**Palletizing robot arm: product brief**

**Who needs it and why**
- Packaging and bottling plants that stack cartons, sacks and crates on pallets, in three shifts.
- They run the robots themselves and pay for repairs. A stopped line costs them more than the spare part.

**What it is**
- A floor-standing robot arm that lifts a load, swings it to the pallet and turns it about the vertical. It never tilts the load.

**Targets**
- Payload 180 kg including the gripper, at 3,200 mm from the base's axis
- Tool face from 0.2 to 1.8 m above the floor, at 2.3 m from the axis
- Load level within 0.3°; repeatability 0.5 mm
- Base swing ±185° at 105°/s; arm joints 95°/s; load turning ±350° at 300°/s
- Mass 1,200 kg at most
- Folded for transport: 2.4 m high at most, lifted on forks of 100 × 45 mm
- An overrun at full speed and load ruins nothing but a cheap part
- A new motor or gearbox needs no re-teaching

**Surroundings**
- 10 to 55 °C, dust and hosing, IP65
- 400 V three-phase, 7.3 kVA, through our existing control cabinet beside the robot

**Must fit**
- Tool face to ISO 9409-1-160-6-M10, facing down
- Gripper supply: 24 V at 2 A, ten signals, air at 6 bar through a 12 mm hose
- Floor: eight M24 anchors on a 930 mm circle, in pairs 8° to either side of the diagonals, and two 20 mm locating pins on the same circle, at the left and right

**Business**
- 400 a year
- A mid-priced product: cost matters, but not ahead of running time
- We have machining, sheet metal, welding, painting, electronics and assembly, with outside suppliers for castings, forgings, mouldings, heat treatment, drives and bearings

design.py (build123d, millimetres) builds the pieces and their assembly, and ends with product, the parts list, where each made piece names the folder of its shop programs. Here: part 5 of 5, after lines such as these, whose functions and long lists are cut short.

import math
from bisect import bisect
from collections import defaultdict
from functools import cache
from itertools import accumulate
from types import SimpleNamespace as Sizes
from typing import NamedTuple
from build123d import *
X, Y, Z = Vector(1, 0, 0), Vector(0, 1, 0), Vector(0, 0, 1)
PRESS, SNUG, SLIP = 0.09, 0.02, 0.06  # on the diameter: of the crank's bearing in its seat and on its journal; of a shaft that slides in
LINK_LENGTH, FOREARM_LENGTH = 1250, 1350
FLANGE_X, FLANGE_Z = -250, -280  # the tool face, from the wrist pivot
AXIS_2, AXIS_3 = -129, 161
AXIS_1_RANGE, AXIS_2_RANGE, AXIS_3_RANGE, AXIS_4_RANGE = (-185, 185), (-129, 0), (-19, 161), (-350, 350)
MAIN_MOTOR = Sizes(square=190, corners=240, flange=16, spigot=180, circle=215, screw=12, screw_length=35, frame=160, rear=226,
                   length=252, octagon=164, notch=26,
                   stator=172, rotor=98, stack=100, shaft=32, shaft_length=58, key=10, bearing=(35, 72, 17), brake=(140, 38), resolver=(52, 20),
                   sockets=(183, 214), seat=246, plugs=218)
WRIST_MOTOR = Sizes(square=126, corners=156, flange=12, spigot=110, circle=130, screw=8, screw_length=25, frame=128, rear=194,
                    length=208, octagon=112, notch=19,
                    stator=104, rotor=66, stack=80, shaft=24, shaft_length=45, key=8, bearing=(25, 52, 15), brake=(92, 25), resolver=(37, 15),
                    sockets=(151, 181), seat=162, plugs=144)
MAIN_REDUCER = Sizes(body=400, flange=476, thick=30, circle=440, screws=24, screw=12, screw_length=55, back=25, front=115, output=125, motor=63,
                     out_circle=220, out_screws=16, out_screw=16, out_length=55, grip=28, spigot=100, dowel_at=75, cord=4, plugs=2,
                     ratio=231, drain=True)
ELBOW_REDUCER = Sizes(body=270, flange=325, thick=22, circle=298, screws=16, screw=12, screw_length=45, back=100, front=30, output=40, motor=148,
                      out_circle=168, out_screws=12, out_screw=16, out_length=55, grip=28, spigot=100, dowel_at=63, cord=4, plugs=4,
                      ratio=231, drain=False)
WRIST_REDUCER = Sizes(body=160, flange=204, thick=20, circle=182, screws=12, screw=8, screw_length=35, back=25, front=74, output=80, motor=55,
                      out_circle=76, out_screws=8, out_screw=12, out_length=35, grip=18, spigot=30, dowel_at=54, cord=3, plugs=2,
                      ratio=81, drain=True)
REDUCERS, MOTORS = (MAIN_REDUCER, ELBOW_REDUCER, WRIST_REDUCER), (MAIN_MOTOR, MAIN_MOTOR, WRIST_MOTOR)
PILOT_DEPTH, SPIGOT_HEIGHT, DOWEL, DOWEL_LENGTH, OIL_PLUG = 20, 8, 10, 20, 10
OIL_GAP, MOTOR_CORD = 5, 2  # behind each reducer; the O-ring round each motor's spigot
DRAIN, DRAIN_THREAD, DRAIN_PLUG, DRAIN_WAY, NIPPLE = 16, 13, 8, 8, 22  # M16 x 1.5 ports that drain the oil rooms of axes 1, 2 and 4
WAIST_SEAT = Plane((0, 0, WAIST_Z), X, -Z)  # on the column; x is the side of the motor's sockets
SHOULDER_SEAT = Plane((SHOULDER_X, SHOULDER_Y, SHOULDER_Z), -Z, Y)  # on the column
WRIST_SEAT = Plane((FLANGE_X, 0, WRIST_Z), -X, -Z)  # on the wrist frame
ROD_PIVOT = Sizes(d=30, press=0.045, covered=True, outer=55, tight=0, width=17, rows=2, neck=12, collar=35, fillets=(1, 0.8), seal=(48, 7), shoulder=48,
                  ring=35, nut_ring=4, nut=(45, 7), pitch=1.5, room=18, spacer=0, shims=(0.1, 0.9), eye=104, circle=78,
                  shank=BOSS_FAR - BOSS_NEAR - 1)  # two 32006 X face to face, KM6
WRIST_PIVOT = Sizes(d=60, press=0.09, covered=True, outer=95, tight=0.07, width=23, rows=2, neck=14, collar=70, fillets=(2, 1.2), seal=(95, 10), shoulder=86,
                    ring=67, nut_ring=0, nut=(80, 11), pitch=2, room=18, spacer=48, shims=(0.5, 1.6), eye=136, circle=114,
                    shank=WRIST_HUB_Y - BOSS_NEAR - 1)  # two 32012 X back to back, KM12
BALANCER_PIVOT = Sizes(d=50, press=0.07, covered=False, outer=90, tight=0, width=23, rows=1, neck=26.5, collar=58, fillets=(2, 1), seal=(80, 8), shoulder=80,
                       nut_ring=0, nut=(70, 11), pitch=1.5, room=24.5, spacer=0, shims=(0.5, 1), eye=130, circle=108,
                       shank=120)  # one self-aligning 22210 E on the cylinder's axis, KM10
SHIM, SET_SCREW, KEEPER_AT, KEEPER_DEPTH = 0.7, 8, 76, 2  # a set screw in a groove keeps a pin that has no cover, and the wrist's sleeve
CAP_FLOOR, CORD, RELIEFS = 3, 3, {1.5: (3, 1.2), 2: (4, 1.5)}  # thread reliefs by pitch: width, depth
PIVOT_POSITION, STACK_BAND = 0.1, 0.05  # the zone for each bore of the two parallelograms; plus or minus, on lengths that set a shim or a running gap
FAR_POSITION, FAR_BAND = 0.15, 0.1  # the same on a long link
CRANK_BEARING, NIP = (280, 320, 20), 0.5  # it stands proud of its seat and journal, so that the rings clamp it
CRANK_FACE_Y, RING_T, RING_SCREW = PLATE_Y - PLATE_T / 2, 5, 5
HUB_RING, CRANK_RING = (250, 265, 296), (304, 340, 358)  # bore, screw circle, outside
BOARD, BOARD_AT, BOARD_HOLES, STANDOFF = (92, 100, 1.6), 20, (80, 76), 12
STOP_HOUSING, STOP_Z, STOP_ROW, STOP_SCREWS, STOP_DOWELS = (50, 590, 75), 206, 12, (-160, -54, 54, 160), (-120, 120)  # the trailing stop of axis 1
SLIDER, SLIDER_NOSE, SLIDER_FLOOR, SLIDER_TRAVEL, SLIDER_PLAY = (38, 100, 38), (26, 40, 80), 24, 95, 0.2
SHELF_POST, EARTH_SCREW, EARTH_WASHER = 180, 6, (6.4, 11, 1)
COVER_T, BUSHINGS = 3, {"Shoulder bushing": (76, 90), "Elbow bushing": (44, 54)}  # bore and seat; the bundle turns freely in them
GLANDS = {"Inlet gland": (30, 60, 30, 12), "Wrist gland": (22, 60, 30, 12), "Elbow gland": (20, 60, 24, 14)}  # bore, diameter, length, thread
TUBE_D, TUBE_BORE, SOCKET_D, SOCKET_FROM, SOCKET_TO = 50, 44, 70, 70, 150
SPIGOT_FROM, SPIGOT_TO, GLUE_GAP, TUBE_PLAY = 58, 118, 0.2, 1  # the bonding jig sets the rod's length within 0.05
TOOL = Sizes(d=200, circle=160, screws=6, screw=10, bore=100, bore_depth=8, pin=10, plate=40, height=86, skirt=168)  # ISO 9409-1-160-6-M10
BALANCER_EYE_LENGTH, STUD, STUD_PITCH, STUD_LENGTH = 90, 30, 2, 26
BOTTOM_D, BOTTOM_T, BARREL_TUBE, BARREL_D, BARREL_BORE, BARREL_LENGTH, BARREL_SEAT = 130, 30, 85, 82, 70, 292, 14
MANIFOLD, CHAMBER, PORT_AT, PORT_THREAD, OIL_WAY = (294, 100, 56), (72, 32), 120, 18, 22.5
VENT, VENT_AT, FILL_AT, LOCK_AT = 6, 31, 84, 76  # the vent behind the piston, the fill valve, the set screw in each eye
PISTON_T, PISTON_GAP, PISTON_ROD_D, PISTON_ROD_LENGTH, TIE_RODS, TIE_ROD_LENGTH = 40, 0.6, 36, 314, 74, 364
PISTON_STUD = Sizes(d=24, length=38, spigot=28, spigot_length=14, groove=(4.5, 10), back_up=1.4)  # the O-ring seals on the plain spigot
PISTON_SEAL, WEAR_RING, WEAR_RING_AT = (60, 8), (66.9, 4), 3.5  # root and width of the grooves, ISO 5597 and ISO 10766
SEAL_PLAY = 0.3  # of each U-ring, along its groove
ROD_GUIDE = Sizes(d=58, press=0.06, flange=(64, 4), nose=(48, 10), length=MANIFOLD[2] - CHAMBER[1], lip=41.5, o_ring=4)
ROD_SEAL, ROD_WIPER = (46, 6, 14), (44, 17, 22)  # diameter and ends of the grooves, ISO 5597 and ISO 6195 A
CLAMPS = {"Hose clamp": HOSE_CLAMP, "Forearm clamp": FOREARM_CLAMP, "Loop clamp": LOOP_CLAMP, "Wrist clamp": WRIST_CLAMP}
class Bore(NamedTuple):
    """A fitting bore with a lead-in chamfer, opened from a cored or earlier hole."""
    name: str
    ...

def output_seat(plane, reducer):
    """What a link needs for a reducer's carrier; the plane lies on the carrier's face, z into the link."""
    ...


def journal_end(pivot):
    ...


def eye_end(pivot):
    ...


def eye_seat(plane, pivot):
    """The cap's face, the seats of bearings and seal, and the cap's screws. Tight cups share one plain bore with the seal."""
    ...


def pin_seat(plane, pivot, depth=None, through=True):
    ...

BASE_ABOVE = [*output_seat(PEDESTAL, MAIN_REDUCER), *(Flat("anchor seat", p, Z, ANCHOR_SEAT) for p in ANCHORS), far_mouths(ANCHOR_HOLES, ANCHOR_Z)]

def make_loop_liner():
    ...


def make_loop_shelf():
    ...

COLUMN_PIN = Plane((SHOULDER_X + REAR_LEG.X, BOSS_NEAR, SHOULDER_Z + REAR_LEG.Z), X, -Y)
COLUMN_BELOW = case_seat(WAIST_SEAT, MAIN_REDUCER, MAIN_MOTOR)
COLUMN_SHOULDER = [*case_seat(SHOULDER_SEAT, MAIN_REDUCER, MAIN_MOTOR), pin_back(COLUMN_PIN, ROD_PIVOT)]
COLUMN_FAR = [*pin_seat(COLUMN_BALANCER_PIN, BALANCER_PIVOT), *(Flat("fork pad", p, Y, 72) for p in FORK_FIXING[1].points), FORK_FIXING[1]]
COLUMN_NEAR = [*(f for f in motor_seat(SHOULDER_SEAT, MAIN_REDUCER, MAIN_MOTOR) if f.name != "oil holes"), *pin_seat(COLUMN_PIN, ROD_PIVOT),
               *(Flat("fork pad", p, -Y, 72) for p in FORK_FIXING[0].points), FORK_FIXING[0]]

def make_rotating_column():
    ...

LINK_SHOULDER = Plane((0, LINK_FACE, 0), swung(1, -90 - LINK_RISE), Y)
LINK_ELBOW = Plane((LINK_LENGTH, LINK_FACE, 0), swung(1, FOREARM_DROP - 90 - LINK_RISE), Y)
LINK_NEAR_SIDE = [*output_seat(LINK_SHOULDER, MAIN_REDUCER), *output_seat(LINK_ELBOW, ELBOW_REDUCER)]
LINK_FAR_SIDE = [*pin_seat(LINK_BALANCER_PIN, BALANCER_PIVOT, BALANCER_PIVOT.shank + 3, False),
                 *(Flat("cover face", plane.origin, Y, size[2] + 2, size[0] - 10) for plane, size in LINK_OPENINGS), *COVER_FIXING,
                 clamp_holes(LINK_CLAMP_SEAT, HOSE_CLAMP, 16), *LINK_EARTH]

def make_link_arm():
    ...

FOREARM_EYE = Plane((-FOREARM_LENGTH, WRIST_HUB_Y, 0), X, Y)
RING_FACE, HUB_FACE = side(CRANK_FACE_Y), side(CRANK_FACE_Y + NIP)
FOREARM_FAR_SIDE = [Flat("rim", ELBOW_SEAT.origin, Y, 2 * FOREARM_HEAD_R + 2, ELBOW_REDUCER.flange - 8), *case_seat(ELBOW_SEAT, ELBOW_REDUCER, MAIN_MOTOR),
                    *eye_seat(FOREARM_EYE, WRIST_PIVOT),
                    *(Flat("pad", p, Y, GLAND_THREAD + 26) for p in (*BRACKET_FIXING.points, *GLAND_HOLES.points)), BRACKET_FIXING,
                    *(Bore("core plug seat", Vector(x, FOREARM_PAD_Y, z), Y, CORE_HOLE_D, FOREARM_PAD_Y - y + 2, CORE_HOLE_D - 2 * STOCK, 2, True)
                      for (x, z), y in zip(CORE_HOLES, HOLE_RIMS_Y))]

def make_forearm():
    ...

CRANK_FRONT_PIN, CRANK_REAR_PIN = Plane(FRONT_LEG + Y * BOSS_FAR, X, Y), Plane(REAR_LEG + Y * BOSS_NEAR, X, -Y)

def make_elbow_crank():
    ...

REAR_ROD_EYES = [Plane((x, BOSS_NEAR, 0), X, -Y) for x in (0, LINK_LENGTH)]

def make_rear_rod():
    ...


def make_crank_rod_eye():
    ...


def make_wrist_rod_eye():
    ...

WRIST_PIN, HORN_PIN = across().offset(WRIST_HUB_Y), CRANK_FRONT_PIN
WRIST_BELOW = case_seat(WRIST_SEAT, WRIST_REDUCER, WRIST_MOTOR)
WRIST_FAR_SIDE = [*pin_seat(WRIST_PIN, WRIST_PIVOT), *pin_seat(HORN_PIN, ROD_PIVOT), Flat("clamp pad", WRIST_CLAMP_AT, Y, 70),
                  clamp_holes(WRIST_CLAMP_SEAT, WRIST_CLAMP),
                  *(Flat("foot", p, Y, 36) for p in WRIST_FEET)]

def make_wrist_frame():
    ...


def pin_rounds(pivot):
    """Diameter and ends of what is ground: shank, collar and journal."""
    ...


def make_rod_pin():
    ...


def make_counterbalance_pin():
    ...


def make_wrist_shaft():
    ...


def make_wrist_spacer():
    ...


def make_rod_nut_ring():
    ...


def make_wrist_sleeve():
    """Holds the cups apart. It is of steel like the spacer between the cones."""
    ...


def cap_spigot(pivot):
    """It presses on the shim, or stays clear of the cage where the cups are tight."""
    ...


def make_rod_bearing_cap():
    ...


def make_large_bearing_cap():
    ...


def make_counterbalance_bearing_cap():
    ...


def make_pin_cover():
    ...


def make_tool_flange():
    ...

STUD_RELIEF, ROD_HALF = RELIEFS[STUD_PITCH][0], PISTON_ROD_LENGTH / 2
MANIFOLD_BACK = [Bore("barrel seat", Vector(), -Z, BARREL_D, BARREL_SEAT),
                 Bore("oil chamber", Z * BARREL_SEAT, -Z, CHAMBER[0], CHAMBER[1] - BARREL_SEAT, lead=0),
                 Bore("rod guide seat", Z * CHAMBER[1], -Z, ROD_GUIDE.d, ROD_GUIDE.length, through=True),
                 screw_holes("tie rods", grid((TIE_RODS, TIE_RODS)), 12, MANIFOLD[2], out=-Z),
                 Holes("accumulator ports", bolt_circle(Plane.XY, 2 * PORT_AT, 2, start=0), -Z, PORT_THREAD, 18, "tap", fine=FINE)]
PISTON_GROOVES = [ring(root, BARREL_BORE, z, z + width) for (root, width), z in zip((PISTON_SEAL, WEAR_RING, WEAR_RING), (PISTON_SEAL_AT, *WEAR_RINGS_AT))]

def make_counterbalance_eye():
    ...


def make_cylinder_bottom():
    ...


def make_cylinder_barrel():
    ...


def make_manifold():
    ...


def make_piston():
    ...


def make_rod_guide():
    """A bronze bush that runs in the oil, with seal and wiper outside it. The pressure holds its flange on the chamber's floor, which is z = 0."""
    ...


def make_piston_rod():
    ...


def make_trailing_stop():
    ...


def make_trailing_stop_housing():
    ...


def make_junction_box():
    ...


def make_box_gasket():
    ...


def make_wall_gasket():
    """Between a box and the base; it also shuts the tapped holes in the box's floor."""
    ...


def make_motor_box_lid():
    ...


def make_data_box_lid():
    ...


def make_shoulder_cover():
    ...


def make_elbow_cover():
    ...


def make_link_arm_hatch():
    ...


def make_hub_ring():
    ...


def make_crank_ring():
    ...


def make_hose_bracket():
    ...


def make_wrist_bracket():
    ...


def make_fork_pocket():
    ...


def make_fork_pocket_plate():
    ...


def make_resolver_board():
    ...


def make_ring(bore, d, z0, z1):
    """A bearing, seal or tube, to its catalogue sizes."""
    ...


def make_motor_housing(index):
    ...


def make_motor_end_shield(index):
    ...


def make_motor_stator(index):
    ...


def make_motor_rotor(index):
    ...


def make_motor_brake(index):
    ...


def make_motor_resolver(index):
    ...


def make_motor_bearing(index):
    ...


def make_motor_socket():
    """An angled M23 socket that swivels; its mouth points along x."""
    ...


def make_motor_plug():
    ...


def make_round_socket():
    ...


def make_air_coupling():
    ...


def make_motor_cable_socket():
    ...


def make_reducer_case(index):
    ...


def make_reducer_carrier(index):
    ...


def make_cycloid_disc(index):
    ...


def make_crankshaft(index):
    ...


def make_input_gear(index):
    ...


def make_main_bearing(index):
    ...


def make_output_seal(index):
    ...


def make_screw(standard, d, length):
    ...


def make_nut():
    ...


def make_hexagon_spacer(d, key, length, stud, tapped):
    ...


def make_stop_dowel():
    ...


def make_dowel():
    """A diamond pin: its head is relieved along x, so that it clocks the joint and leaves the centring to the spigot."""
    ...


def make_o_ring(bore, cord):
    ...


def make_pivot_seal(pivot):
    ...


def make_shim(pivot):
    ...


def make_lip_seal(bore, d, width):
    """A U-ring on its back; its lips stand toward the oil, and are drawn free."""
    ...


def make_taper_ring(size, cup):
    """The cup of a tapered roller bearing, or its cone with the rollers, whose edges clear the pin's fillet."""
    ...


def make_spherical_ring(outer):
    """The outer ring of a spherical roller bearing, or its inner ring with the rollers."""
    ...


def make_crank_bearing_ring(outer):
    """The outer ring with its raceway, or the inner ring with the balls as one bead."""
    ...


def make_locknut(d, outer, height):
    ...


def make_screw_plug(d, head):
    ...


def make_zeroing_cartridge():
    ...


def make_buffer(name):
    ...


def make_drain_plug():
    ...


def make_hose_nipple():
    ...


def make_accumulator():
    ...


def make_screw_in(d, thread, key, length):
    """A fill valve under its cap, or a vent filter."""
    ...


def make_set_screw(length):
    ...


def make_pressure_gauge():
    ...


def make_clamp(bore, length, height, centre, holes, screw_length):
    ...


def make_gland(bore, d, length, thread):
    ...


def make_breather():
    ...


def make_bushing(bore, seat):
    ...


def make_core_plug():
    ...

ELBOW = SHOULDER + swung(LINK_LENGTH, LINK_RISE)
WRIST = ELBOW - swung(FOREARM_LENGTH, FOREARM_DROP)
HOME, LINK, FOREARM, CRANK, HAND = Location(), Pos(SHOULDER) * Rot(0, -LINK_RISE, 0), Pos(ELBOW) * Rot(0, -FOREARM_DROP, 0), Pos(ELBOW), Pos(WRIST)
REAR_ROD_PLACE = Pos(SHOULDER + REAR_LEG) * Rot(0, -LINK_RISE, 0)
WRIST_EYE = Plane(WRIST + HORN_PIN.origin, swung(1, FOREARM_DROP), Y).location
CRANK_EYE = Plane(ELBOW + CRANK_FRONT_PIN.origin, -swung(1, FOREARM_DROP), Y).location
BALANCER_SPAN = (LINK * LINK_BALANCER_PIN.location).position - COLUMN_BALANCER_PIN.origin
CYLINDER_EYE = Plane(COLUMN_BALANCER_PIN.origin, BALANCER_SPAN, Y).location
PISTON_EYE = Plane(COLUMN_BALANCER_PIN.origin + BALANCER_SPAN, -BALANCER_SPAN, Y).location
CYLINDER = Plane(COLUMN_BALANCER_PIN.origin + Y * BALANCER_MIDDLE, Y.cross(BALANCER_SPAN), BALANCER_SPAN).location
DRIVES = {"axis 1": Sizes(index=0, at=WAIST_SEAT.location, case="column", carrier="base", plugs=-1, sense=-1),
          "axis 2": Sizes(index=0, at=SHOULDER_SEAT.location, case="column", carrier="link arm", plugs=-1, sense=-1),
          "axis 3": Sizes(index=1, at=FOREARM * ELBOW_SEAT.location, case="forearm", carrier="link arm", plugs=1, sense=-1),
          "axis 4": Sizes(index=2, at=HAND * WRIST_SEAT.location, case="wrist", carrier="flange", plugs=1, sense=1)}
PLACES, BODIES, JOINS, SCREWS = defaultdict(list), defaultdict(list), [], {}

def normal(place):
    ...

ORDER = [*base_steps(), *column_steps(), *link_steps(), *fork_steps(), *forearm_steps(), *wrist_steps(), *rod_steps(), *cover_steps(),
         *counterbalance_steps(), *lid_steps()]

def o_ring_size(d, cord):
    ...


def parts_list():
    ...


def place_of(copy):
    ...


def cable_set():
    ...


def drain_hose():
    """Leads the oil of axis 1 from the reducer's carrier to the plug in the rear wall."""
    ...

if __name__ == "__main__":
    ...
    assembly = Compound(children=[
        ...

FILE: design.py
        *[at * make_loop_liner() for at in PLACES["Loop liner"]],  # Loop liner
        *[at * make_loop_shelf() for at in PLACES["Loop shelf"]],  # Loop shelf
        *[at * make_hexagon_spacer(6, 10, SHELF_POST, 10, 14) for at in PLACES["Shelf post"]],  # Shelf post
        *[at * make_drain_plug() for at in PLACES["Drain plug"]],  # Drain plug
        *[at * make_hose_nipple() for at in PLACES["Hose nipple"]],  # Hose nipple
        *[at * make_screw("ISO4762", 6, 12) for at in PLACES["Cap screw M6x12"]],  # Cap screw M6x12
        *[at * make_screw("ISO7380", 6, 12) for at in PLACES["Button screw M6x12, thread lock"]],  # Button screw M6x12, thread lock
        *[at * make_wall_gasket() for at in PLACES["Wall gasket"]],  # Wall gasket
        *[at * make_junction_box() for at in PLACES["Junction box"]],  # Junction box
        *[at * make_screw("ISO4762", 6, 20) for at in PLACES["Cap screw M6x20"]],  # Cap screw M6x20
        *[at * make_hexagon_spacer(4, 7, STANDOFF, 7, 9) for at in PLACES["Board spacer"]],  # Board spacer
        *[at * make_resolver_board() for at in PLACES["Resolver board"]],  # Resolver board
        *[at * make_screw("ISO4762", 4, 8) for at in PLACES["Cap screw M4x8, thread lock"]],  # Cap screw M4x8, thread lock
        *[at * make_ring(*EARTH_WASHER[:2], 0, EARTH_WASHER[2]) for at in PLACES["Earth lock washer"]],  # Earth lock washer

        *[at * make_trailing_stop() for at in PLACES["Trailing stop"]],  # Trailing stop
        *[at * make_buffer("Trailing stop buffer") for at in PLACES["Trailing stop buffer"]],  # Trailing stop buffer
        *[at * make_stop_dowel() for at in PLACES["Trailing stop dowel"]],  # Trailing stop dowel
        *[at * make_trailing_stop_housing() for at in PLACES["Trailing stop housing"]],  # Trailing stop housing
        *[at * make_screw("ISO4762", 12, 70) for at in PLACES["Cap screw M12x70, thread lock"]],  # Cap screw M12x70, thread lock
        *[at * make_rotating_column() for at in PLACES["Rotating column"]],  # Rotating column
        *[at * make_reducer_case(0) for at in PLACES["Main reducer case"]],  # Main reducer case
        *[at * make_reducer_carrier(0) for at in PLACES["Main reducer carrier"]],  # Main reducer carrier
        *[at * make_input_gear(0) for at in PLACES["Main reducer input gear"]],  # Main reducer input gear
        *[at * make_main_bearing(0) for at in PLACES["Main reducer bearing"]],  # Main reducer bearing
        *[at * make_output_seal(0) for at in PLACES["Main reducer lip seal"]],  # Main reducer lip seal
        *[at * make_cycloid_disc(0) for at in PLACES["Main reducer cycloid disc"]],  # Main reducer cycloid disc
        *[at * make_crankshaft(0) for at in PLACES["Main reducer crankshaft"]],  # Main reducer crankshaft
        *[at * make_o_ring(*o_ring_size(MAIN_REDUCER.body, MAIN_REDUCER.cord)) for at in PLACES["Main reducer O-ring"]],  # Main reducer O-ring
        *[at * make_dowel() for at in PLACES["Dowel"]],  # Dowel
        *[at * make_screw("ISO4762", 12, 55) for at in PLACES["Cap screw M12x55, thread lock"]],  # Cap screw M12x55, thread lock
        *[at * make_clamp(**vars(CLAMPS["Hose clamp"])) for at in PLACES["Hose clamp"]],  # Hose clamp
        *[at * make_screw("ISO4762", 6, 80) for at in PLACES["Cap screw M6x80, thread lock"]],  # Cap screw M6x80, thread lock
        *[at * make_rod_pin() for at in PLACES["Rod pin"]],  # Rod pin
        *[at * make_pin_cover() for at in PLACES["Pin cover"]],  # Pin cover
        *[at * make_screw("ISO10642", 10, 25) for at in PLACES["Countersunk screw M10x25, thread lock"]],  # Countersunk screw M10x25, thread lock
        *[at * make_counterbalance_pin() for at in PLACES["Counterbalance pin"]],  # Counterbalance pin
        *[at * make_set_screw(20) for at in PLACES["Set screw M8x20, thread lock"]],  # Set screw M8x20, thread lock
        *[at * make_buffer("Front shoulder buffer") for at in PLACES["Front shoulder buffer"]],  # Front shoulder buffer
        *[at * make_buffer("Rear shoulder buffer") for at in PLACES["Rear shoulder buffer"]],  # Rear shoulder buffer
        *[at * make_buffer("Stop buffer") for at in PLACES["Stop buffer"]],  # Stop buffer
        *[at * make_buffer("Fold buffer") for at in PLACES["Fold buffer"]],  # Fold buffer
        *[at * make_buffer("Lower crank buffer") for at in PLACES["Lower crank buffer"]],  # Lower crank buffer
        *[at * make_buffer("Upper crank buffer") for at in PLACES["Upper crank buffer"]],  # Upper crank buffer
        *[at * make_screw("ISO4762", 16, 55) for at in PLACES["Cap screw M16x55, thread lock"]],  # Cap screw M16x55, thread lock
        *[at * make_motor_stator(0) for at in PLACES["Main motor stator"]],  # Main motor stator
        *[at * make_motor_rotor(0) for at in PLACES["Main motor rotor"]],  # Main motor rotor
        *[at * make_motor_housing(0) for at in PLACES["Main motor housing"]],  # Main motor housing
        *[at * make_motor_end_shield(0) for at in PLACES["Main motor end shield"]],  # Main motor end shield
        *[at * make_motor_brake(0) for at in PLACES["Main motor brake"]],  # Main motor brake
        *[at * make_motor_resolver(0) for at in PLACES["Main motor resolver"]],  # Main motor resolver
        *[at * make_motor_bearing(0) for at in PLACES["Main motor bearing"]],  # Main motor bearing
        *[at * make_motor_socket() for at in PLACES["Main motor socket"]],  # Main motor socket
        *[at * make_motor_plug() for at in PLACES["Power plug"]],  # Power plug
        *[at * make_motor_plug() for at in PLACES["Resolver plug"]],  # Resolver plug
        *[at * make_screw_plug(OIL_PLUG, 14) for at in PLACES["Oil plug"]],  # Oil plug
        *[at * make_o_ring(MAIN_MOTOR.spigot, MOTOR_CORD) for at in PLACES["Main motor O-ring"]],  # Main motor O-ring
        *[at * make_screw("ISO4762", 12, 35) for at in PLACES["Cap screw M12x35, thread lock"]],  # Cap screw M12x35, thread lock
        *[at * make_zeroing_cartridge() for at in PLACES["Zeroing cartridge"]],  # Zeroing cartridge
        *[at * make_link_arm() for at in PLACES["Link arm"]],  # Link arm
        *[at * make_screw_in(DRAIN, DRAIN_PLUG, 19, 20) for at in PLACES["Breather valve"]],  # Breather valve
        *[at * make_fork_pocket() for at in PLACES["Fork pocket"]],  # Fork pocket
        *[at * make_fork_pocket_plate() for at in PLACES["Fork pocket plate"]],  # Fork pocket plate
        *[at * make_screw("ISO4762", 16, 40) for at in PLACES["Cap screw M16x40, thread lock"]],  # Cap screw M16x40, thread lock
        *[at * make_elbow_crank() for at in PLACES["Elbow crank"]],  # Elbow crank
        *[at * make_crank_bearing_ring(True) for at in PLACES["Crank bearing outer ring"]],  # Crank bearing outer ring
        *[at * make_crank_bearing_ring(False) for at in PLACES["Crank bearing inner ring"]],  # Crank bearing inner ring
        *[at * make_forearm() for at in PLACES["Forearm"]],  # Forearm
        *[at * make_core_plug() for at in PLACES["Core plug"]],  # Core plug
        *[at * make_pivot_seal(WRIST_PIVOT) for at in PLACES["Large pivot seal"]],  # Large pivot seal
        *[at * make_reducer_case(1) for at in PLACES["Elbow reducer case"]],  # Elbow reducer case
        *[at * make_reducer_carrier(1) for at in PLACES["Elbow reducer carrier"]],  # Elbow reducer carrier
        *[at * make_input_gear(1) for at in PLACES["Elbow reducer input gear"]],  # Elbow reducer input gear
        *[at * make_main_bearing(1) for at in PLACES["Elbow reducer bearing"]],  # Elbow reducer bearing
        *[at * make_output_seal(1) for at in PLACES["Elbow reducer lip seal"]],  # Elbow reducer lip seal
        *[at * make_cycloid_disc(1) for at in PLACES["Elbow reducer cycloid disc"]],  # Elbow reducer cycloid disc
        *[at * make_crankshaft(1) for at in PLACES["Elbow reducer crankshaft"]],  # Elbow reducer crankshaft
        *[at * make_o_ring(*o_ring_size(ELBOW_REDUCER.body, ELBOW_REDUCER.cord)) for at in PLACES["Elbow reducer O-ring"]],  # Elbow reducer O-ring
        *[at * make_screw("ISO4762", 12, 45) for at in PLACES["Cap screw M12x45, thread lock"]],  # Cap screw M12x45, thread lock
        *[at * make_hub_ring() for at in PLACES["Hub ring"]],  # Hub ring
        *[at * make_screw("ISO10642", 5, 16) for at in PLACES["Countersunk screw M5x16, thread lock"]],  # Countersunk screw M5x16, thread lock
        *[at * make_crank_ring() for at in PLACES["Crank ring"]],  # Crank ring
        *[at * make_hose_bracket() for at in PLACES["Hose bracket"]],  # Hose bracket
        *[at * make_screw("ISO4762", 8, 20) for at in PLACES["Cap screw M8x20, thread lock"]],  # Cap screw M8x20, thread lock
        *[at * make_clamp(**vars(CLAMPS["Forearm clamp"])) for at in PLACES["Forearm clamp"]],  # Forearm clamp
        *[at * make_screw("ISO4762", 6, 75) for at in PLACES["Cap screw M6x75, thread lock"]],  # Cap screw M6x75, thread lock
        *[at * make_breather() for at in PLACES["Breather"]],  # Breather
        *[at * make_gland(*GLANDS["Inlet gland"]) for at in PLACES["Inlet gland"]],  # Inlet gland
        *[at * make_gland(*GLANDS["Wrist gland"]) for at in PLACES["Wrist gland"]],  # Wrist gland
        *[at * make_gland(*GLANDS["Elbow gland"]) for at in PLACES["Elbow gland"]],  # Elbow gland
        *[at * make_wrist_frame() for at in PLACES["Wrist frame"]],  # Wrist frame
        *[at * make_wrist_shaft() for at in PLACES["Wrist shaft"]],  # Wrist shaft
        *[at * make_reducer_case(2) for at in PLACES["Wrist reducer case"]],  # Wrist reducer case
        *[at * make_reducer_carrier(2) for at in PLACES["Wrist reducer carrier"]],  # Wrist reducer carrier
        *[at * make_input_gear(2) for at in PLACES["Wrist reducer input gear"]],  # Wrist reducer input gear
        *[at * make_main_bearing(2) for at in PLACES["Wrist reducer bearing"]],  # Wrist reducer bearing
        *[at * make_output_seal(2) for at in PLACES["Wrist reducer lip seal"]],  # Wrist reducer lip seal
        *[at * make_cycloid_disc(2) for at in PLACES["Wrist reducer cycloid disc"]],  # Wrist reducer cycloid disc
        *[at * make_crankshaft(2) for at in PLACES["Wrist reducer crankshaft"]],  # Wrist reducer crankshaft
        *[at * make_o_ring(*o_ring_size(WRIST_REDUCER.body, WRIST_REDUCER.cord)) for at in PLACES["Wrist reducer O-ring"]],  # Wrist reducer O-ring
        *[at * make_screw("ISO4762", 8, 35) for at in PLACES["Cap screw M8x35, thread lock"]],  # Cap screw M8x35, thread lock
        *[at * make_tool_flange() for at in PLACES["Tool flange"]],  # Tool flange
        *[at * make_motor_stator(2) for at in PLACES["Wrist motor stator"]],  # Wrist motor stator
        *[at * make_motor_rotor(2) for at in PLACES["Wrist motor rotor"]],  # Wrist motor rotor
        *[at * make_motor_housing(2) for at in PLACES["Wrist motor housing"]],  # Wrist motor housing
        *[at * make_motor_end_shield(2) for at in PLACES["Wrist motor end shield"]],  # Wrist motor end shield
        *[at * make_motor_brake(2) for at in PLACES["Wrist motor brake"]],  # Wrist motor brake
        *[at * make_motor_resolver(2) for at in PLACES["Wrist motor resolver"]],  # Wrist motor resolver
        *[at * make_motor_bearing(2) for at in PLACES["Wrist motor bearing"]],  # Wrist motor bearing
        *[at * make_motor_socket() for at in PLACES["Wrist motor socket"]],  # Wrist motor socket
        *[at * make_o_ring(WRIST_MOTOR.spigot, MOTOR_CORD) for at in PLACES["Wrist motor O-ring"]],  # Wrist motor O-ring
        *[at * make_screw("ISO4762", 8, 25) for at in PLACES["Cap screw M8x25, thread lock"]],  # Cap screw M8x25, thread lock
        *[at * make_wrist_bracket() for at in PLACES["Wrist bracket"]],  # Wrist bracket
        *[at * make_screw("ISO4762", 6, 16) for at in PLACES["Cap screw M6x16, thread lock"]],  # Cap screw M6x16, thread lock
        *[at * make_round_socket() for at in PLACES["Round socket"]],  # Round socket
        *[at * make_air_coupling() for at in PLACES["Air coupling"]],  # Air coupling
        *[at * make_clamp(**vars(CLAMPS["Wrist clamp"])) for at in PLACES["Wrist clamp"]],  # Wrist clamp
        *[at * make_screw("ISO4762", 6, 45) for at in PLACES["Cap screw M6x45, thread lock"]],  # Cap screw M6x45, thread lock
        *[at * make_taper_ring("Large", False) for at in PLACES["Large bearing cone"]],  # Large bearing cone
        *[at * make_taper_ring("Large", True) for at in PLACES["Large bearing cup"]],  # Large bearing cup
        *[at * make_wrist_spacer() for at in PLACES["Wrist spacer"]],  # Wrist spacer
        *[at * make_shim(WRIST_PIVOT) for at in PLACES["Large bearing shim"]],  # Large bearing shim
        *[at * make_wrist_sleeve() for at in PLACES["Wrist sleeve"]],  # Wrist sleeve
        *[at * make_locknut(WRIST_PIVOT.d, *WRIST_PIVOT.nut) for at in PLACES["Large locknut"]],  # Large locknut
        *[at * make_large_bearing_cap() for at in PLACES["Large bearing cap"]],  # Large bearing cap
        *[at * make_screw("ISO10642", 6, 20) for at in PLACES["Countersunk screw M6x20, thread lock"]],  # Countersunk screw M6x20, thread lock
        *[at * make_rear_rod() for at in PLACES["Rear rod"]],  # Rear rod
        *[at * make_pivot_seal(ROD_PIVOT) for at in PLACES["Rod pivot seal"]],  # Rod pivot seal
        *[at * make_ring(TUBE_BORE, TUBE_D, SOCKET_FROM + TUBE_PLAY, FOREARM_LENGTH - SPIGOT_FROM - TUBE_PLAY) for at in PLACES["Front rod tube"]],  # Front rod tube
        *[at * make_wrist_rod_eye() for at in PLACES["Wrist rod eye"]],  # Wrist rod eye
        *[at * make_crank_rod_eye() for at in PLACES["Crank rod eye"]],  # Crank rod eye
        *[at * make_taper_ring("Rod", False) for at in PLACES["Rod bearing cone"]],  # Rod bearing cone
        *[at * make_taper_ring("Rod", True) for at in PLACES["Rod bearing cup"]],  # Rod bearing cup
        *[at * make_shim(ROD_PIVOT) for at in PLACES["Rod bearing shim"]],  # Rod bearing shim
        *[at * make_rod_nut_ring() for at in PLACES["Rod nut ring"]],  # Rod nut ring
        *[at * make_locknut(ROD_PIVOT.d, *ROD_PIVOT.nut) for at in PLACES["Rod locknut"]],  # Rod locknut
        *[at * make_rod_bearing_cap() for at in PLACES["Rod bearing cap"]],  # Rod bearing cap
        *[at * make_shoulder_cover() for at in PLACES["Shoulder cover"]],  # Shoulder cover
        *[at * make_bushing(*BUSHINGS["Shoulder bushing"]) for at in PLACES["Shoulder bushing"]],  # Shoulder bushing
        *[at * make_elbow_cover() for at in PLACES["Elbow cover"]],  # Elbow cover
        *[at * make_bushing(*BUSHINGS["Elbow bushing"]) for at in PLACES["Elbow bushing"]],  # Elbow bushing
        *[at * make_link_arm_hatch() for at in PLACES["Link arm hatch"]],  # Link arm hatch
        *[at * make_piston_rod() for at in PLACES["Piston rod"]],  # Piston rod
        *[at * make_o_ring(*o_ring_size(PISTON_STUD.spigot, CORD)) for at in PLACES["Piston rod O-ring"]],  # Piston rod O-ring
        *[at * make_ring(PISTON_STUD.spigot - 1.6 * CORD, PISTON_STUD.spigot, 0, PISTON_STUD.back_up) for at in PLACES["Back-up ring"]],  # Back-up ring
        *[at * make_piston() for at in PLACES["Piston"]],  # Piston
        *[at * make_lip_seal(PISTON_SEAL[0], BARREL_BORE, PISTON_SEAL[1] - SEAL_PLAY) for at in PLACES["Piston seal"]],  # Piston seal
        *[at * make_ring(WEAR_RING[0], BARREL_BORE - SLIP, 0, WEAR_RING[1] - 0.1) for at in PLACES["Piston guide band"]],  # Piston guide band
        *[at * make_cylinder_barrel() for at in PLACES["Cylinder barrel"]],  # Cylinder barrel
        *[at * make_o_ring(*o_ring_size(BARREL_D, CORD)) for at in PLACES["Barrel O-ring"]],  # Barrel O-ring
        *[at * make_manifold() for at in PLACES["Manifold"]],  # Manifold
        *[at * make_rod_guide() for at in PLACES["Rod guide"]],  # Rod guide
        *[at * make_lip_seal(PISTON_ROD_D, ROD_SEAL[0], ROD_SEAL[2] - ROD_SEAL[1] - SEAL_PLAY) for at in PLACES["Piston rod seal"]],  # Piston rod seal
        *[at * make_ring(PISTON_ROD_D - 1, ROD_WIPER[0], 0, ROD_WIPER[2] - ROD_WIPER[1]) for at in PLACES["Piston rod wiper"]],  # Piston rod wiper
        *[at * make_o_ring(*o_ring_size(ROD_GUIDE.d, CORD)) for at in PLACES["Rod guide O-ring"]],  # Rod guide O-ring
        *[at * make_cylinder_bottom() for at in PLACES["Cylinder bottom"]],  # Cylinder bottom
        *[at * make_ring(0, 12, -TIE_ROD_LENGTH, 0) for at in PLACES["Tie rod"]],  # Tie rod
        *[at * make_nut() for at in PLACES["Tie rod nut"]],  # Tie rod nut
        *[at * make_accumulator() for at in PLACES["Accumulator"]],  # Accumulator
        *[at * make_pressure_gauge() for at in PLACES["Pressure gauge"]],  # Pressure gauge
        *[at * make_screw_in(12, 10, 17, 16) for at in PLACES["Bursting disc"]],  # Bursting disc
        *[at * make_screw_in(12, 10, 17, 37) for at in PLACES["Fill valve"]],  # Fill valve
        *[at * make_screw_in(VENT, 6, 9, 8) for at in PLACES["Vent filter"]],  # Vent filter
        *[at * make_counterbalance_eye() for at in PLACES["Counterbalance eye"]],  # Counterbalance eye
        *[at * make_pivot_seal(BALANCER_PIVOT) for at in PLACES["Counterbalance pivot seal"]],  # Counterbalance pivot seal
        *[at * make_spherical_ring(False) for at in PLACES["Counterbalance bearing inner ring"]],  # Counterbalance bearing inner ring
        *[at * make_spherical_ring(True) for at in PLACES["Counterbalance bearing outer ring"]],  # Counterbalance bearing outer ring
        *[at * make_shim(BALANCER_PIVOT) for at in PLACES["Counterbalance bearing shim"]],  # Counterbalance bearing shim
        *[at * make_locknut(BALANCER_PIVOT.d, *BALANCER_PIVOT.nut) for at in PLACES["Counterbalance locknut"]],  # Counterbalance locknut
        *[at * make_counterbalance_bearing_cap() for at in PLACES["Counterbalance bearing cap"]],  # Counterbalance bearing cap
        *[at * make_set_screw(10) for at in PLACES["Set screw M8x10, thread lock"]],  # Set screw M8x10, thread lock
        *[at * make_motor_box_lid() for at in PLACES["Motor box lid"]],  # Motor box lid
        *[at * make_motor_cable_socket() for at in PLACES["Motor cable socket"]],  # Motor cable socket
        *[at * make_data_box_lid() for at in PLACES["Data box lid"]],  # Data box lid
        *[at * make_box_gasket() for at in PLACES["Box gasket"]],  # Box gasket
        *[at * make_screw("ISO4762", 5, 20) for at in PLACES["Cap screw M5x20, thread lock"]],  # Cap screw M5x20, thread lock
    ])

    def hinge(name, on, moves, at, axis=Y, **more):
        return {"name": name, "type": "hinge", "on": on, "moves": moves, "at": at, "axis": axis, **more}

    def pivot_middle(place, pivot):
        return (place * Pos(0, 0, (pivot.neck + journal_end(pivot)) / 2)).position

    def size(at, d, band, ra=1.6):
        return {"at": at, "d": d, "size": band, "ra": ra}

    def middle(bore):
        return bore.at - bore.out * bore.depth / 2

    def placed(bore, band="H7", zone=PIVOT_POSITION):
        """A bore of the parallelograms. With all eight in their zones, the flange is level within 0.22 degrees in every pose."""
        return size(middle(bore), bore.d, band) | {"position": zone}

    def face(at, band=STACK_BAND):
        return {"at": at, "place": band}

    def fits(*features, datums=()):
        """Bores are H7; other sizes, and bores and faces that must lie closely, come with their own bands."""
        own = [f for f in features if isinstance(f, dict)]
        bores = [size(middle(f), f.d, "H7") for f in features if isinstance(f, Bore) and f.depth > MOTOR_CORD and all(middle(f) != o["at"] for o in own)]
        return {"general": "ISO 2768-mK", "features": [*bores, *own], **({"datums": list(datums)} if datums else {})}

    def face_and_bore(plane, face_d, bore_d, depth):
        return [plane.from_local_coords((face_d / 2, 0, 0)), plane.from_local_coords((bore_d / 2, 0, depth))]

    def pin_fits(pivot):
        return fits(*(size(Z * (z0 + z1) / 2, d, band, 0.4) for (d, z0, z1), band in zip(pin_rounds(pivot), ("js5", "h8", "h5"))))

    def eye_fits(pivot, first, *others):
        """Each bearing's shoulder is measured from the cap's face, and a second eye from the first."""
        shoulder, band = ((pivot.outer + pivot.shoulder) / 4, 0, pivot.neck), FAR_BAND if others else STACK_BAND
        return fits(*(f for eye in (first, *others) for f in (*eye_seat(eye, pivot), face(eye.from_local_coords(shoulder), band))),
                    *(placed(eye_seat(eye, pivot)[1], zone=FAR_POSITION) for eye in others),
                    datums=face_and_bore(first.offset(eye_end(pivot)), pivot.circle, pivot.outer, -pivot.room))

    def cap_fits(pivot):
        return fits(size(-Z * cap_spigot(pivot) / 2, pivot.outer - pivot.tight - SLIP, "h8"), face(Vector(pivot.shoulder / 2 + 1, 0, -cap_spigot(pivot))),
                    datums=[X * pivot.circle / 2])

    def ring_fits(r, length, *features):
        return fits(face(Vector(r, 0, length)), *features, datums=[X * r])

    def clamped(features, screw_circle, shoulder, register):
        """Fits of a piece that holds the crank's bearing: the face that the clamp ring is screwed to is measured from the bearing's shoulder."""
        return fits(*features, face(Vector(screw_circle / 2, HUB_FACE.origin.Y, 0), 0.1), datums=[Vector(shoulder / 2, CRANK_FACE_Y + CRANK_BEARING[2], 0), register])

    crank_bearing = Y * (CRANK_FACE_Y + CRANK_BEARING[2] / 2)
    manifold = place_of("Manifold-1")
    low_eye, high_eye = (REAR_ROD_PLACE * eye.location for eye in REAR_ROD_EYES)
    tool_point = WRIST + Vector(FLANGE_X, 0, FLANGE_Z)
    head = 2 * BALANCER_EYE_LENGTH + BOTTOM_T + BARREL_LENGTH - 2 * BARREL_SEAT
    eye_home, piston_home = head + MANIFOLD[2], head + CHAMBER[1] - ROD_GUIDE.nose[1] + PISTON_ROD_LENGTH  # pin to pin, where each meets the rod guide
    ratings = {"axis 1": (5300, 15000, 105), "axis 2": (5300, 15000, 95), "axis 3": (3700, 9300, 95), "axis 4": (750, 1900, 300)}

    product = {
        "name": "Four-axis palletizing industrial robot arm",
        "yearly": 400,
        "pieces": parts_list(),
        "bodies": dict(BODIES),
        "joins": JOINS,
        "joints": [
            hinge("axis 1", "base", "column", WAIST_SEAT.origin, Z, range=AXIS_1_RANGE),
            hinge("axis 2", "column", "link arm", SHOULDER_SEAT.origin, -Y, range=[a - AXIS_2 for a in AXIS_2_RANGE], after={"axis 3": 51}),
            hinge("axis 3", "link arm", "forearm", DRIVES["axis 3"].at.position, range=[AXIS_3 - a for a in AXIS_3_RANGE[::-1]], after={"axis 2": 100}),
            hinge("wrist pivot", "forearm", "wrist", pivot_middle(HAND * WRIST_PIN.location, WRIST_PIVOT)),
            hinge("axis 4", "wrist", "flange", DRIVES["axis 4"].at.position, -Z, range=AXIS_4_RANGE),
            hinge("crank pivot", "forearm", "crank", ELBOW + crank_bearing),
            hinge("rear rod pivot", "column", "rear rod", pivot_middle(low_eye, ROD_PIVOT)),
            hinge("front rod pivot", "crank", "front rod", pivot_middle(CRANK_EYE, ROD_PIVOT)),
            hinge("cylinder pivot", "column", "cylinder", pivot_middle(CYLINDER_EYE, BALANCER_PIVOT)),
            # the link arm's stops are met before either end of the stroke
            {"name": "piston stroke", "type": "slide", "on": "cylinder", "moves": "piston", "at": CYLINDER.position, "axis": normal(CYLINDER),
             "range": [eye_home - BALANCER_SPAN.length, piston_home - BALANCER_SPAN.length]},
            {"name": "trailing stop", "type": "slide", "on": "base", "moves": "trailing stop",
             "at": (PLACES["Trailing stop"][0] * Pos(SLIDER[0] / 2, 0, SLIDER[2] / 2)).position, "axis": Y,
             "range": [-SLIDER_TRAVEL, SLIDER_TRAVEL]},
            *(hinge(f"{axis} rotor", drive.case, f"{axis} rotor", drive.at.position, normal(drive.at)) for axis, drive in DRIVES.items())],
        "loops": [{"between": ["rear rod", "crank"], "at": pivot_middle(high_eye, ROD_PIVOT), "axis": Y},
                  {"between": ["front rod", "wrist"], "at": pivot_middle(WRIST_EYE, ROD_PIVOT), "axis": Y},
                  {"between": ["piston", "link arm"], "at": pivot_middle(PISTON_EYE, BALANCER_PIVOT), "axis": Y}],
        "couples": [{"follows": f"{axis} rotor", "drive": axis, "ratio": drive.sense * REDUCERS[drive.index].ratio, "between": drive.gears, "unit": True}
                    for axis, drive in DRIVES.items()],
        "followers": [{"joint": "trailing stop", "between": ["Trailing stop-1", "Rotating column-1"], "pushed": True}],
        "drives": [{"joint": axis, "by": DRIVES[axis].motor, "rated": rated, "peak": peak, "speed": speed, "brake": True}
                   for axis, (rated, peak, speed) in ratings.items()],
        "tools": [{"on": "Tool flange-1", "at": tool_point, "payload_kg": 180}],
        "harnesses": [cable_set(), drain_hose()],
        "order": ORDER,
        "show": [{"move": {"axis 2": 45, "axis 3": 60}, "seconds": 1},
                 {"move": {"axis 2": 82, "axis 3": 66}, "seconds": 0.9},
                 {"move": {"axis 2": 42, "axis 3": 70}, "seconds": 0.9},
                 {"move": {"axis 1": 120, "axis 4": 180}, "seconds": 1.5},
                 {"move": {"axis 2": 88, "axis 3": 96}, "seconds": 1},
                 {"move": {"axis 2": 40, "axis 3": 62}, "seconds": 0.8},
                 {"move": {"axis 1": 0, "axis 2": 0, "axis 3": 0, "axis 4": 0}, "seconds": 1.6}],
        "stands": False,
        "mounted": ["Base frame-1"],
        "carries": [{"on": ["Tool flange-1"], "newtons": 1770}],
        # Volts and watts are the cabinet's supply, 7.3 kVA. IP65 holds for motors, reducers, plugs and boxes; the drum is open and drained.
        # The counterbalance's bursting disc opens at 200 bar, and it works at 127 at most, or 137 with the front shoulder buffer crushed.
        "spec": {"grams": 1200000, "volts": 400, "watts": 7300, "ip": 65, "celsius": [10, 55], "mates": [["Tool flange-1", "PCD 160"]],
                 "loads": [{"in": "Cylinder barrel-1", "bar": 200}],
                 "flows": [{"of": "oil", "bar": 200, "in": (manifold * Pos(26, 0, 0)).position, "out": (manifold * Pos(s * PORT_AT, 0, 6)).position, "bore": 7}
                           for s in (-1, 1)]},
        "tolerances": {
            "Base frame": fits(*BASE_ABOVE),
            "Rotating column": fits(*COLUMN_BELOW, *COLUMN_SHOULDER, *COLUMN_FAR, *COLUMN_NEAR, placed(pin_seat(COLUMN_PIN, ROD_PIVOT)[1]),
                                    datums=face_and_bore(SHOULDER_SEAT, MAIN_REDUCER.circle, MAIN_REDUCER.body, -PILOT_DEPTH / 2)),
            "Link arm": fits(*LINK_NEAR_SIDE, *LINK_FAR_SIDE, placed(output_seat(LINK_ELBOW, ELBOW_REDUCER)[1], zone=FAR_POSITION),
                             datums=face_and_bore(LINK_SHOULDER, MAIN_REDUCER.out_circle, MAIN_REDUCER.spigot, SPIGOT_HEIGHT)),
            "Wrist frame": fits(*WRIST_BELOW, *WRIST_FAR_SIDE, placed(pin_seat(HORN_PIN, ROD_PIVOT)[1]),
                                datums=[*face_and_bore(WRIST_PIN, WRIST_PIVOT.outer, WRIST_PIVOT.d, -20), WRIST_SEAT.from_local_coords((WRIST_REDUCER.circle / 2, 0))]),
            "Forearm": clamped([*FOREARM_FAR_SIDE, placed(eye_seat(FOREARM_EYE, WRIST_PIVOT)[1], "JS7", FAR_POSITION),
                                size(crank_bearing, CRANK_BEARING[0] - SNUG, "js7")],
                               HUB_RING[1], CRANK_BEARING[0] + 8, crank_bearing + X * (CRANK_BEARING[0] - SNUG) / 2),
            "Elbow crank": clamped([*(placed(pin_seat(pin, ROD_PIVOT)[1]) for pin in (CRANK_FRONT_PIN, CRANK_REAR_PIN)),
                                    size(crank_bearing, CRANK_BEARING[1] - PRESS, [-0.04, 0.02])],
                                   CRANK_RING[1], CRANK_BEARING[1] - 6, crank_bearing + X * (CRANK_BEARING[1] - PRESS) / 2),
            "Rear rod": eye_fits(ROD_PIVOT, *REAR_ROD_EYES), "Wrist rod eye": eye_fits(ROD_PIVOT, Plane.XY), "Crank rod eye": eye_fits(ROD_PIVOT, Plane.XY),
            "Counterbalance eye": eye_fits(BALANCER_PIVOT, Plane.XY),
            "Rod pin": pin_fits(ROD_PIVOT), "Wrist shaft": pin_fits(WRIST_PIVOT), "Counterbalance pin": pin_fits(BALANCER_PIVOT),
            "Rod bearing cap": cap_fits(ROD_PIVOT), "Large bearing cap": cap_fits(WRIST_PIVOT), "Counterbalance bearing cap": cap_fits(BALANCER_PIVOT),
            "Wrist spacer": ring_fits(WRIST_PIVOT.ring / 2 - 1, WRIST_PIVOT.spacer - SHIM),
            "Wrist sleeve": ring_fits(WRIST_PIVOT.shoulder / 2 + 1, WRIST_PIVOT.spacer, size(Z * WRIST_PIVOT.spacer / 4, WRIST_PIVOT.outer, "js7")),

            "Trailing stop": fits(face(Vector(SLIDER[0], 0, SLIDER[2] / 2)), face(Vector(SLIDER_NOSE[0], 0, SLIDER_NOSE[2] - 20)),
                                  face(Vector(SLIDER[0] / 2, SLIDER[1] / 2 - 10, SLIDER[2])), datums=[Z * SLIDER[2] / 2, X * SLIDER[0] / 2]),
            "Trailing stop housing": fits(face(Vector(SLIDER[0] + SLIDER_PLAY, 0, SLIDER_FLOOR + SLIDER[2] / 2)),
                                          face(Vector(SLIDER_NOSE[0] + SLIDER_PLAY, 0, STOP_HOUSING[2] - 5)),
                                          face(Vector(SLIDER[0] - 5, 0, SLIDER_FLOOR + SLIDER[2] + SLIDER_PLAY / 2)),
                                          datums=[Z * STOP_ROW, Vector(SLIDER[0] / 2, 0, SLIDER_FLOOR - SLIDER_PLAY / 2)]),
            "Tool flange": fits(size(Z * TOOL.bore_depth / 2, TOOL.bore, "H7"), size(Z * TOOL.bore_depth, TOOL.d, "h8"),
                                size(Z * (TOOL.plate - SPIGOT_HEIGHT), WRIST_REDUCER.spigot, "H7")),
            "Manifold": fits(MANIFOLD_BACK[0], MANIFOLD_BACK[2]), "Cylinder bottom": fits(size(Z * (BOTTOM_T - BARREL_SEAT / 2), BARREL_D, "H8")),
            "Cylinder barrel": fits(size(Z * BARREL_LENGTH / 2, BARREL_BORE, "H8", 0.2), *(size(Z * z, BARREL_D - SLIP, "js7") for z in (3, BARREL_LENGTH - 3))),
            "Rod guide": fits(size(Vector(), PISTON_ROD_D, "H8", 0.8), size(Z * ROD_GUIDE.length / 2, ROD_GUIDE.d + ROD_GUIDE.press, "js6"),
                              *(size(Z * (z0 + z1) / 2, d, "H9") for d, z0, z1 in (ROD_SEAL, ROD_WIPER))),
            "Piston": fits(*(size(Z * (corners[0][1] + 2), 2 * corners[0][0], "h8") for corners in PISTON_GROOVES),
                           size(Z * (PISTON_T - PISTON_STUD.groove[1]), PISTON_STUD.spigot, "H8", 0.8)),
            "Piston rod": fits(size(Vector(), PISTON_ROD_D - SLIP, "h6", 0.2), size(-Z * (ROD_HALF + 2), PISTON_STUD.spigot - SLIP, "js7")),
            "together": [["Base frame", "Trailing stop housing"]]},
    }
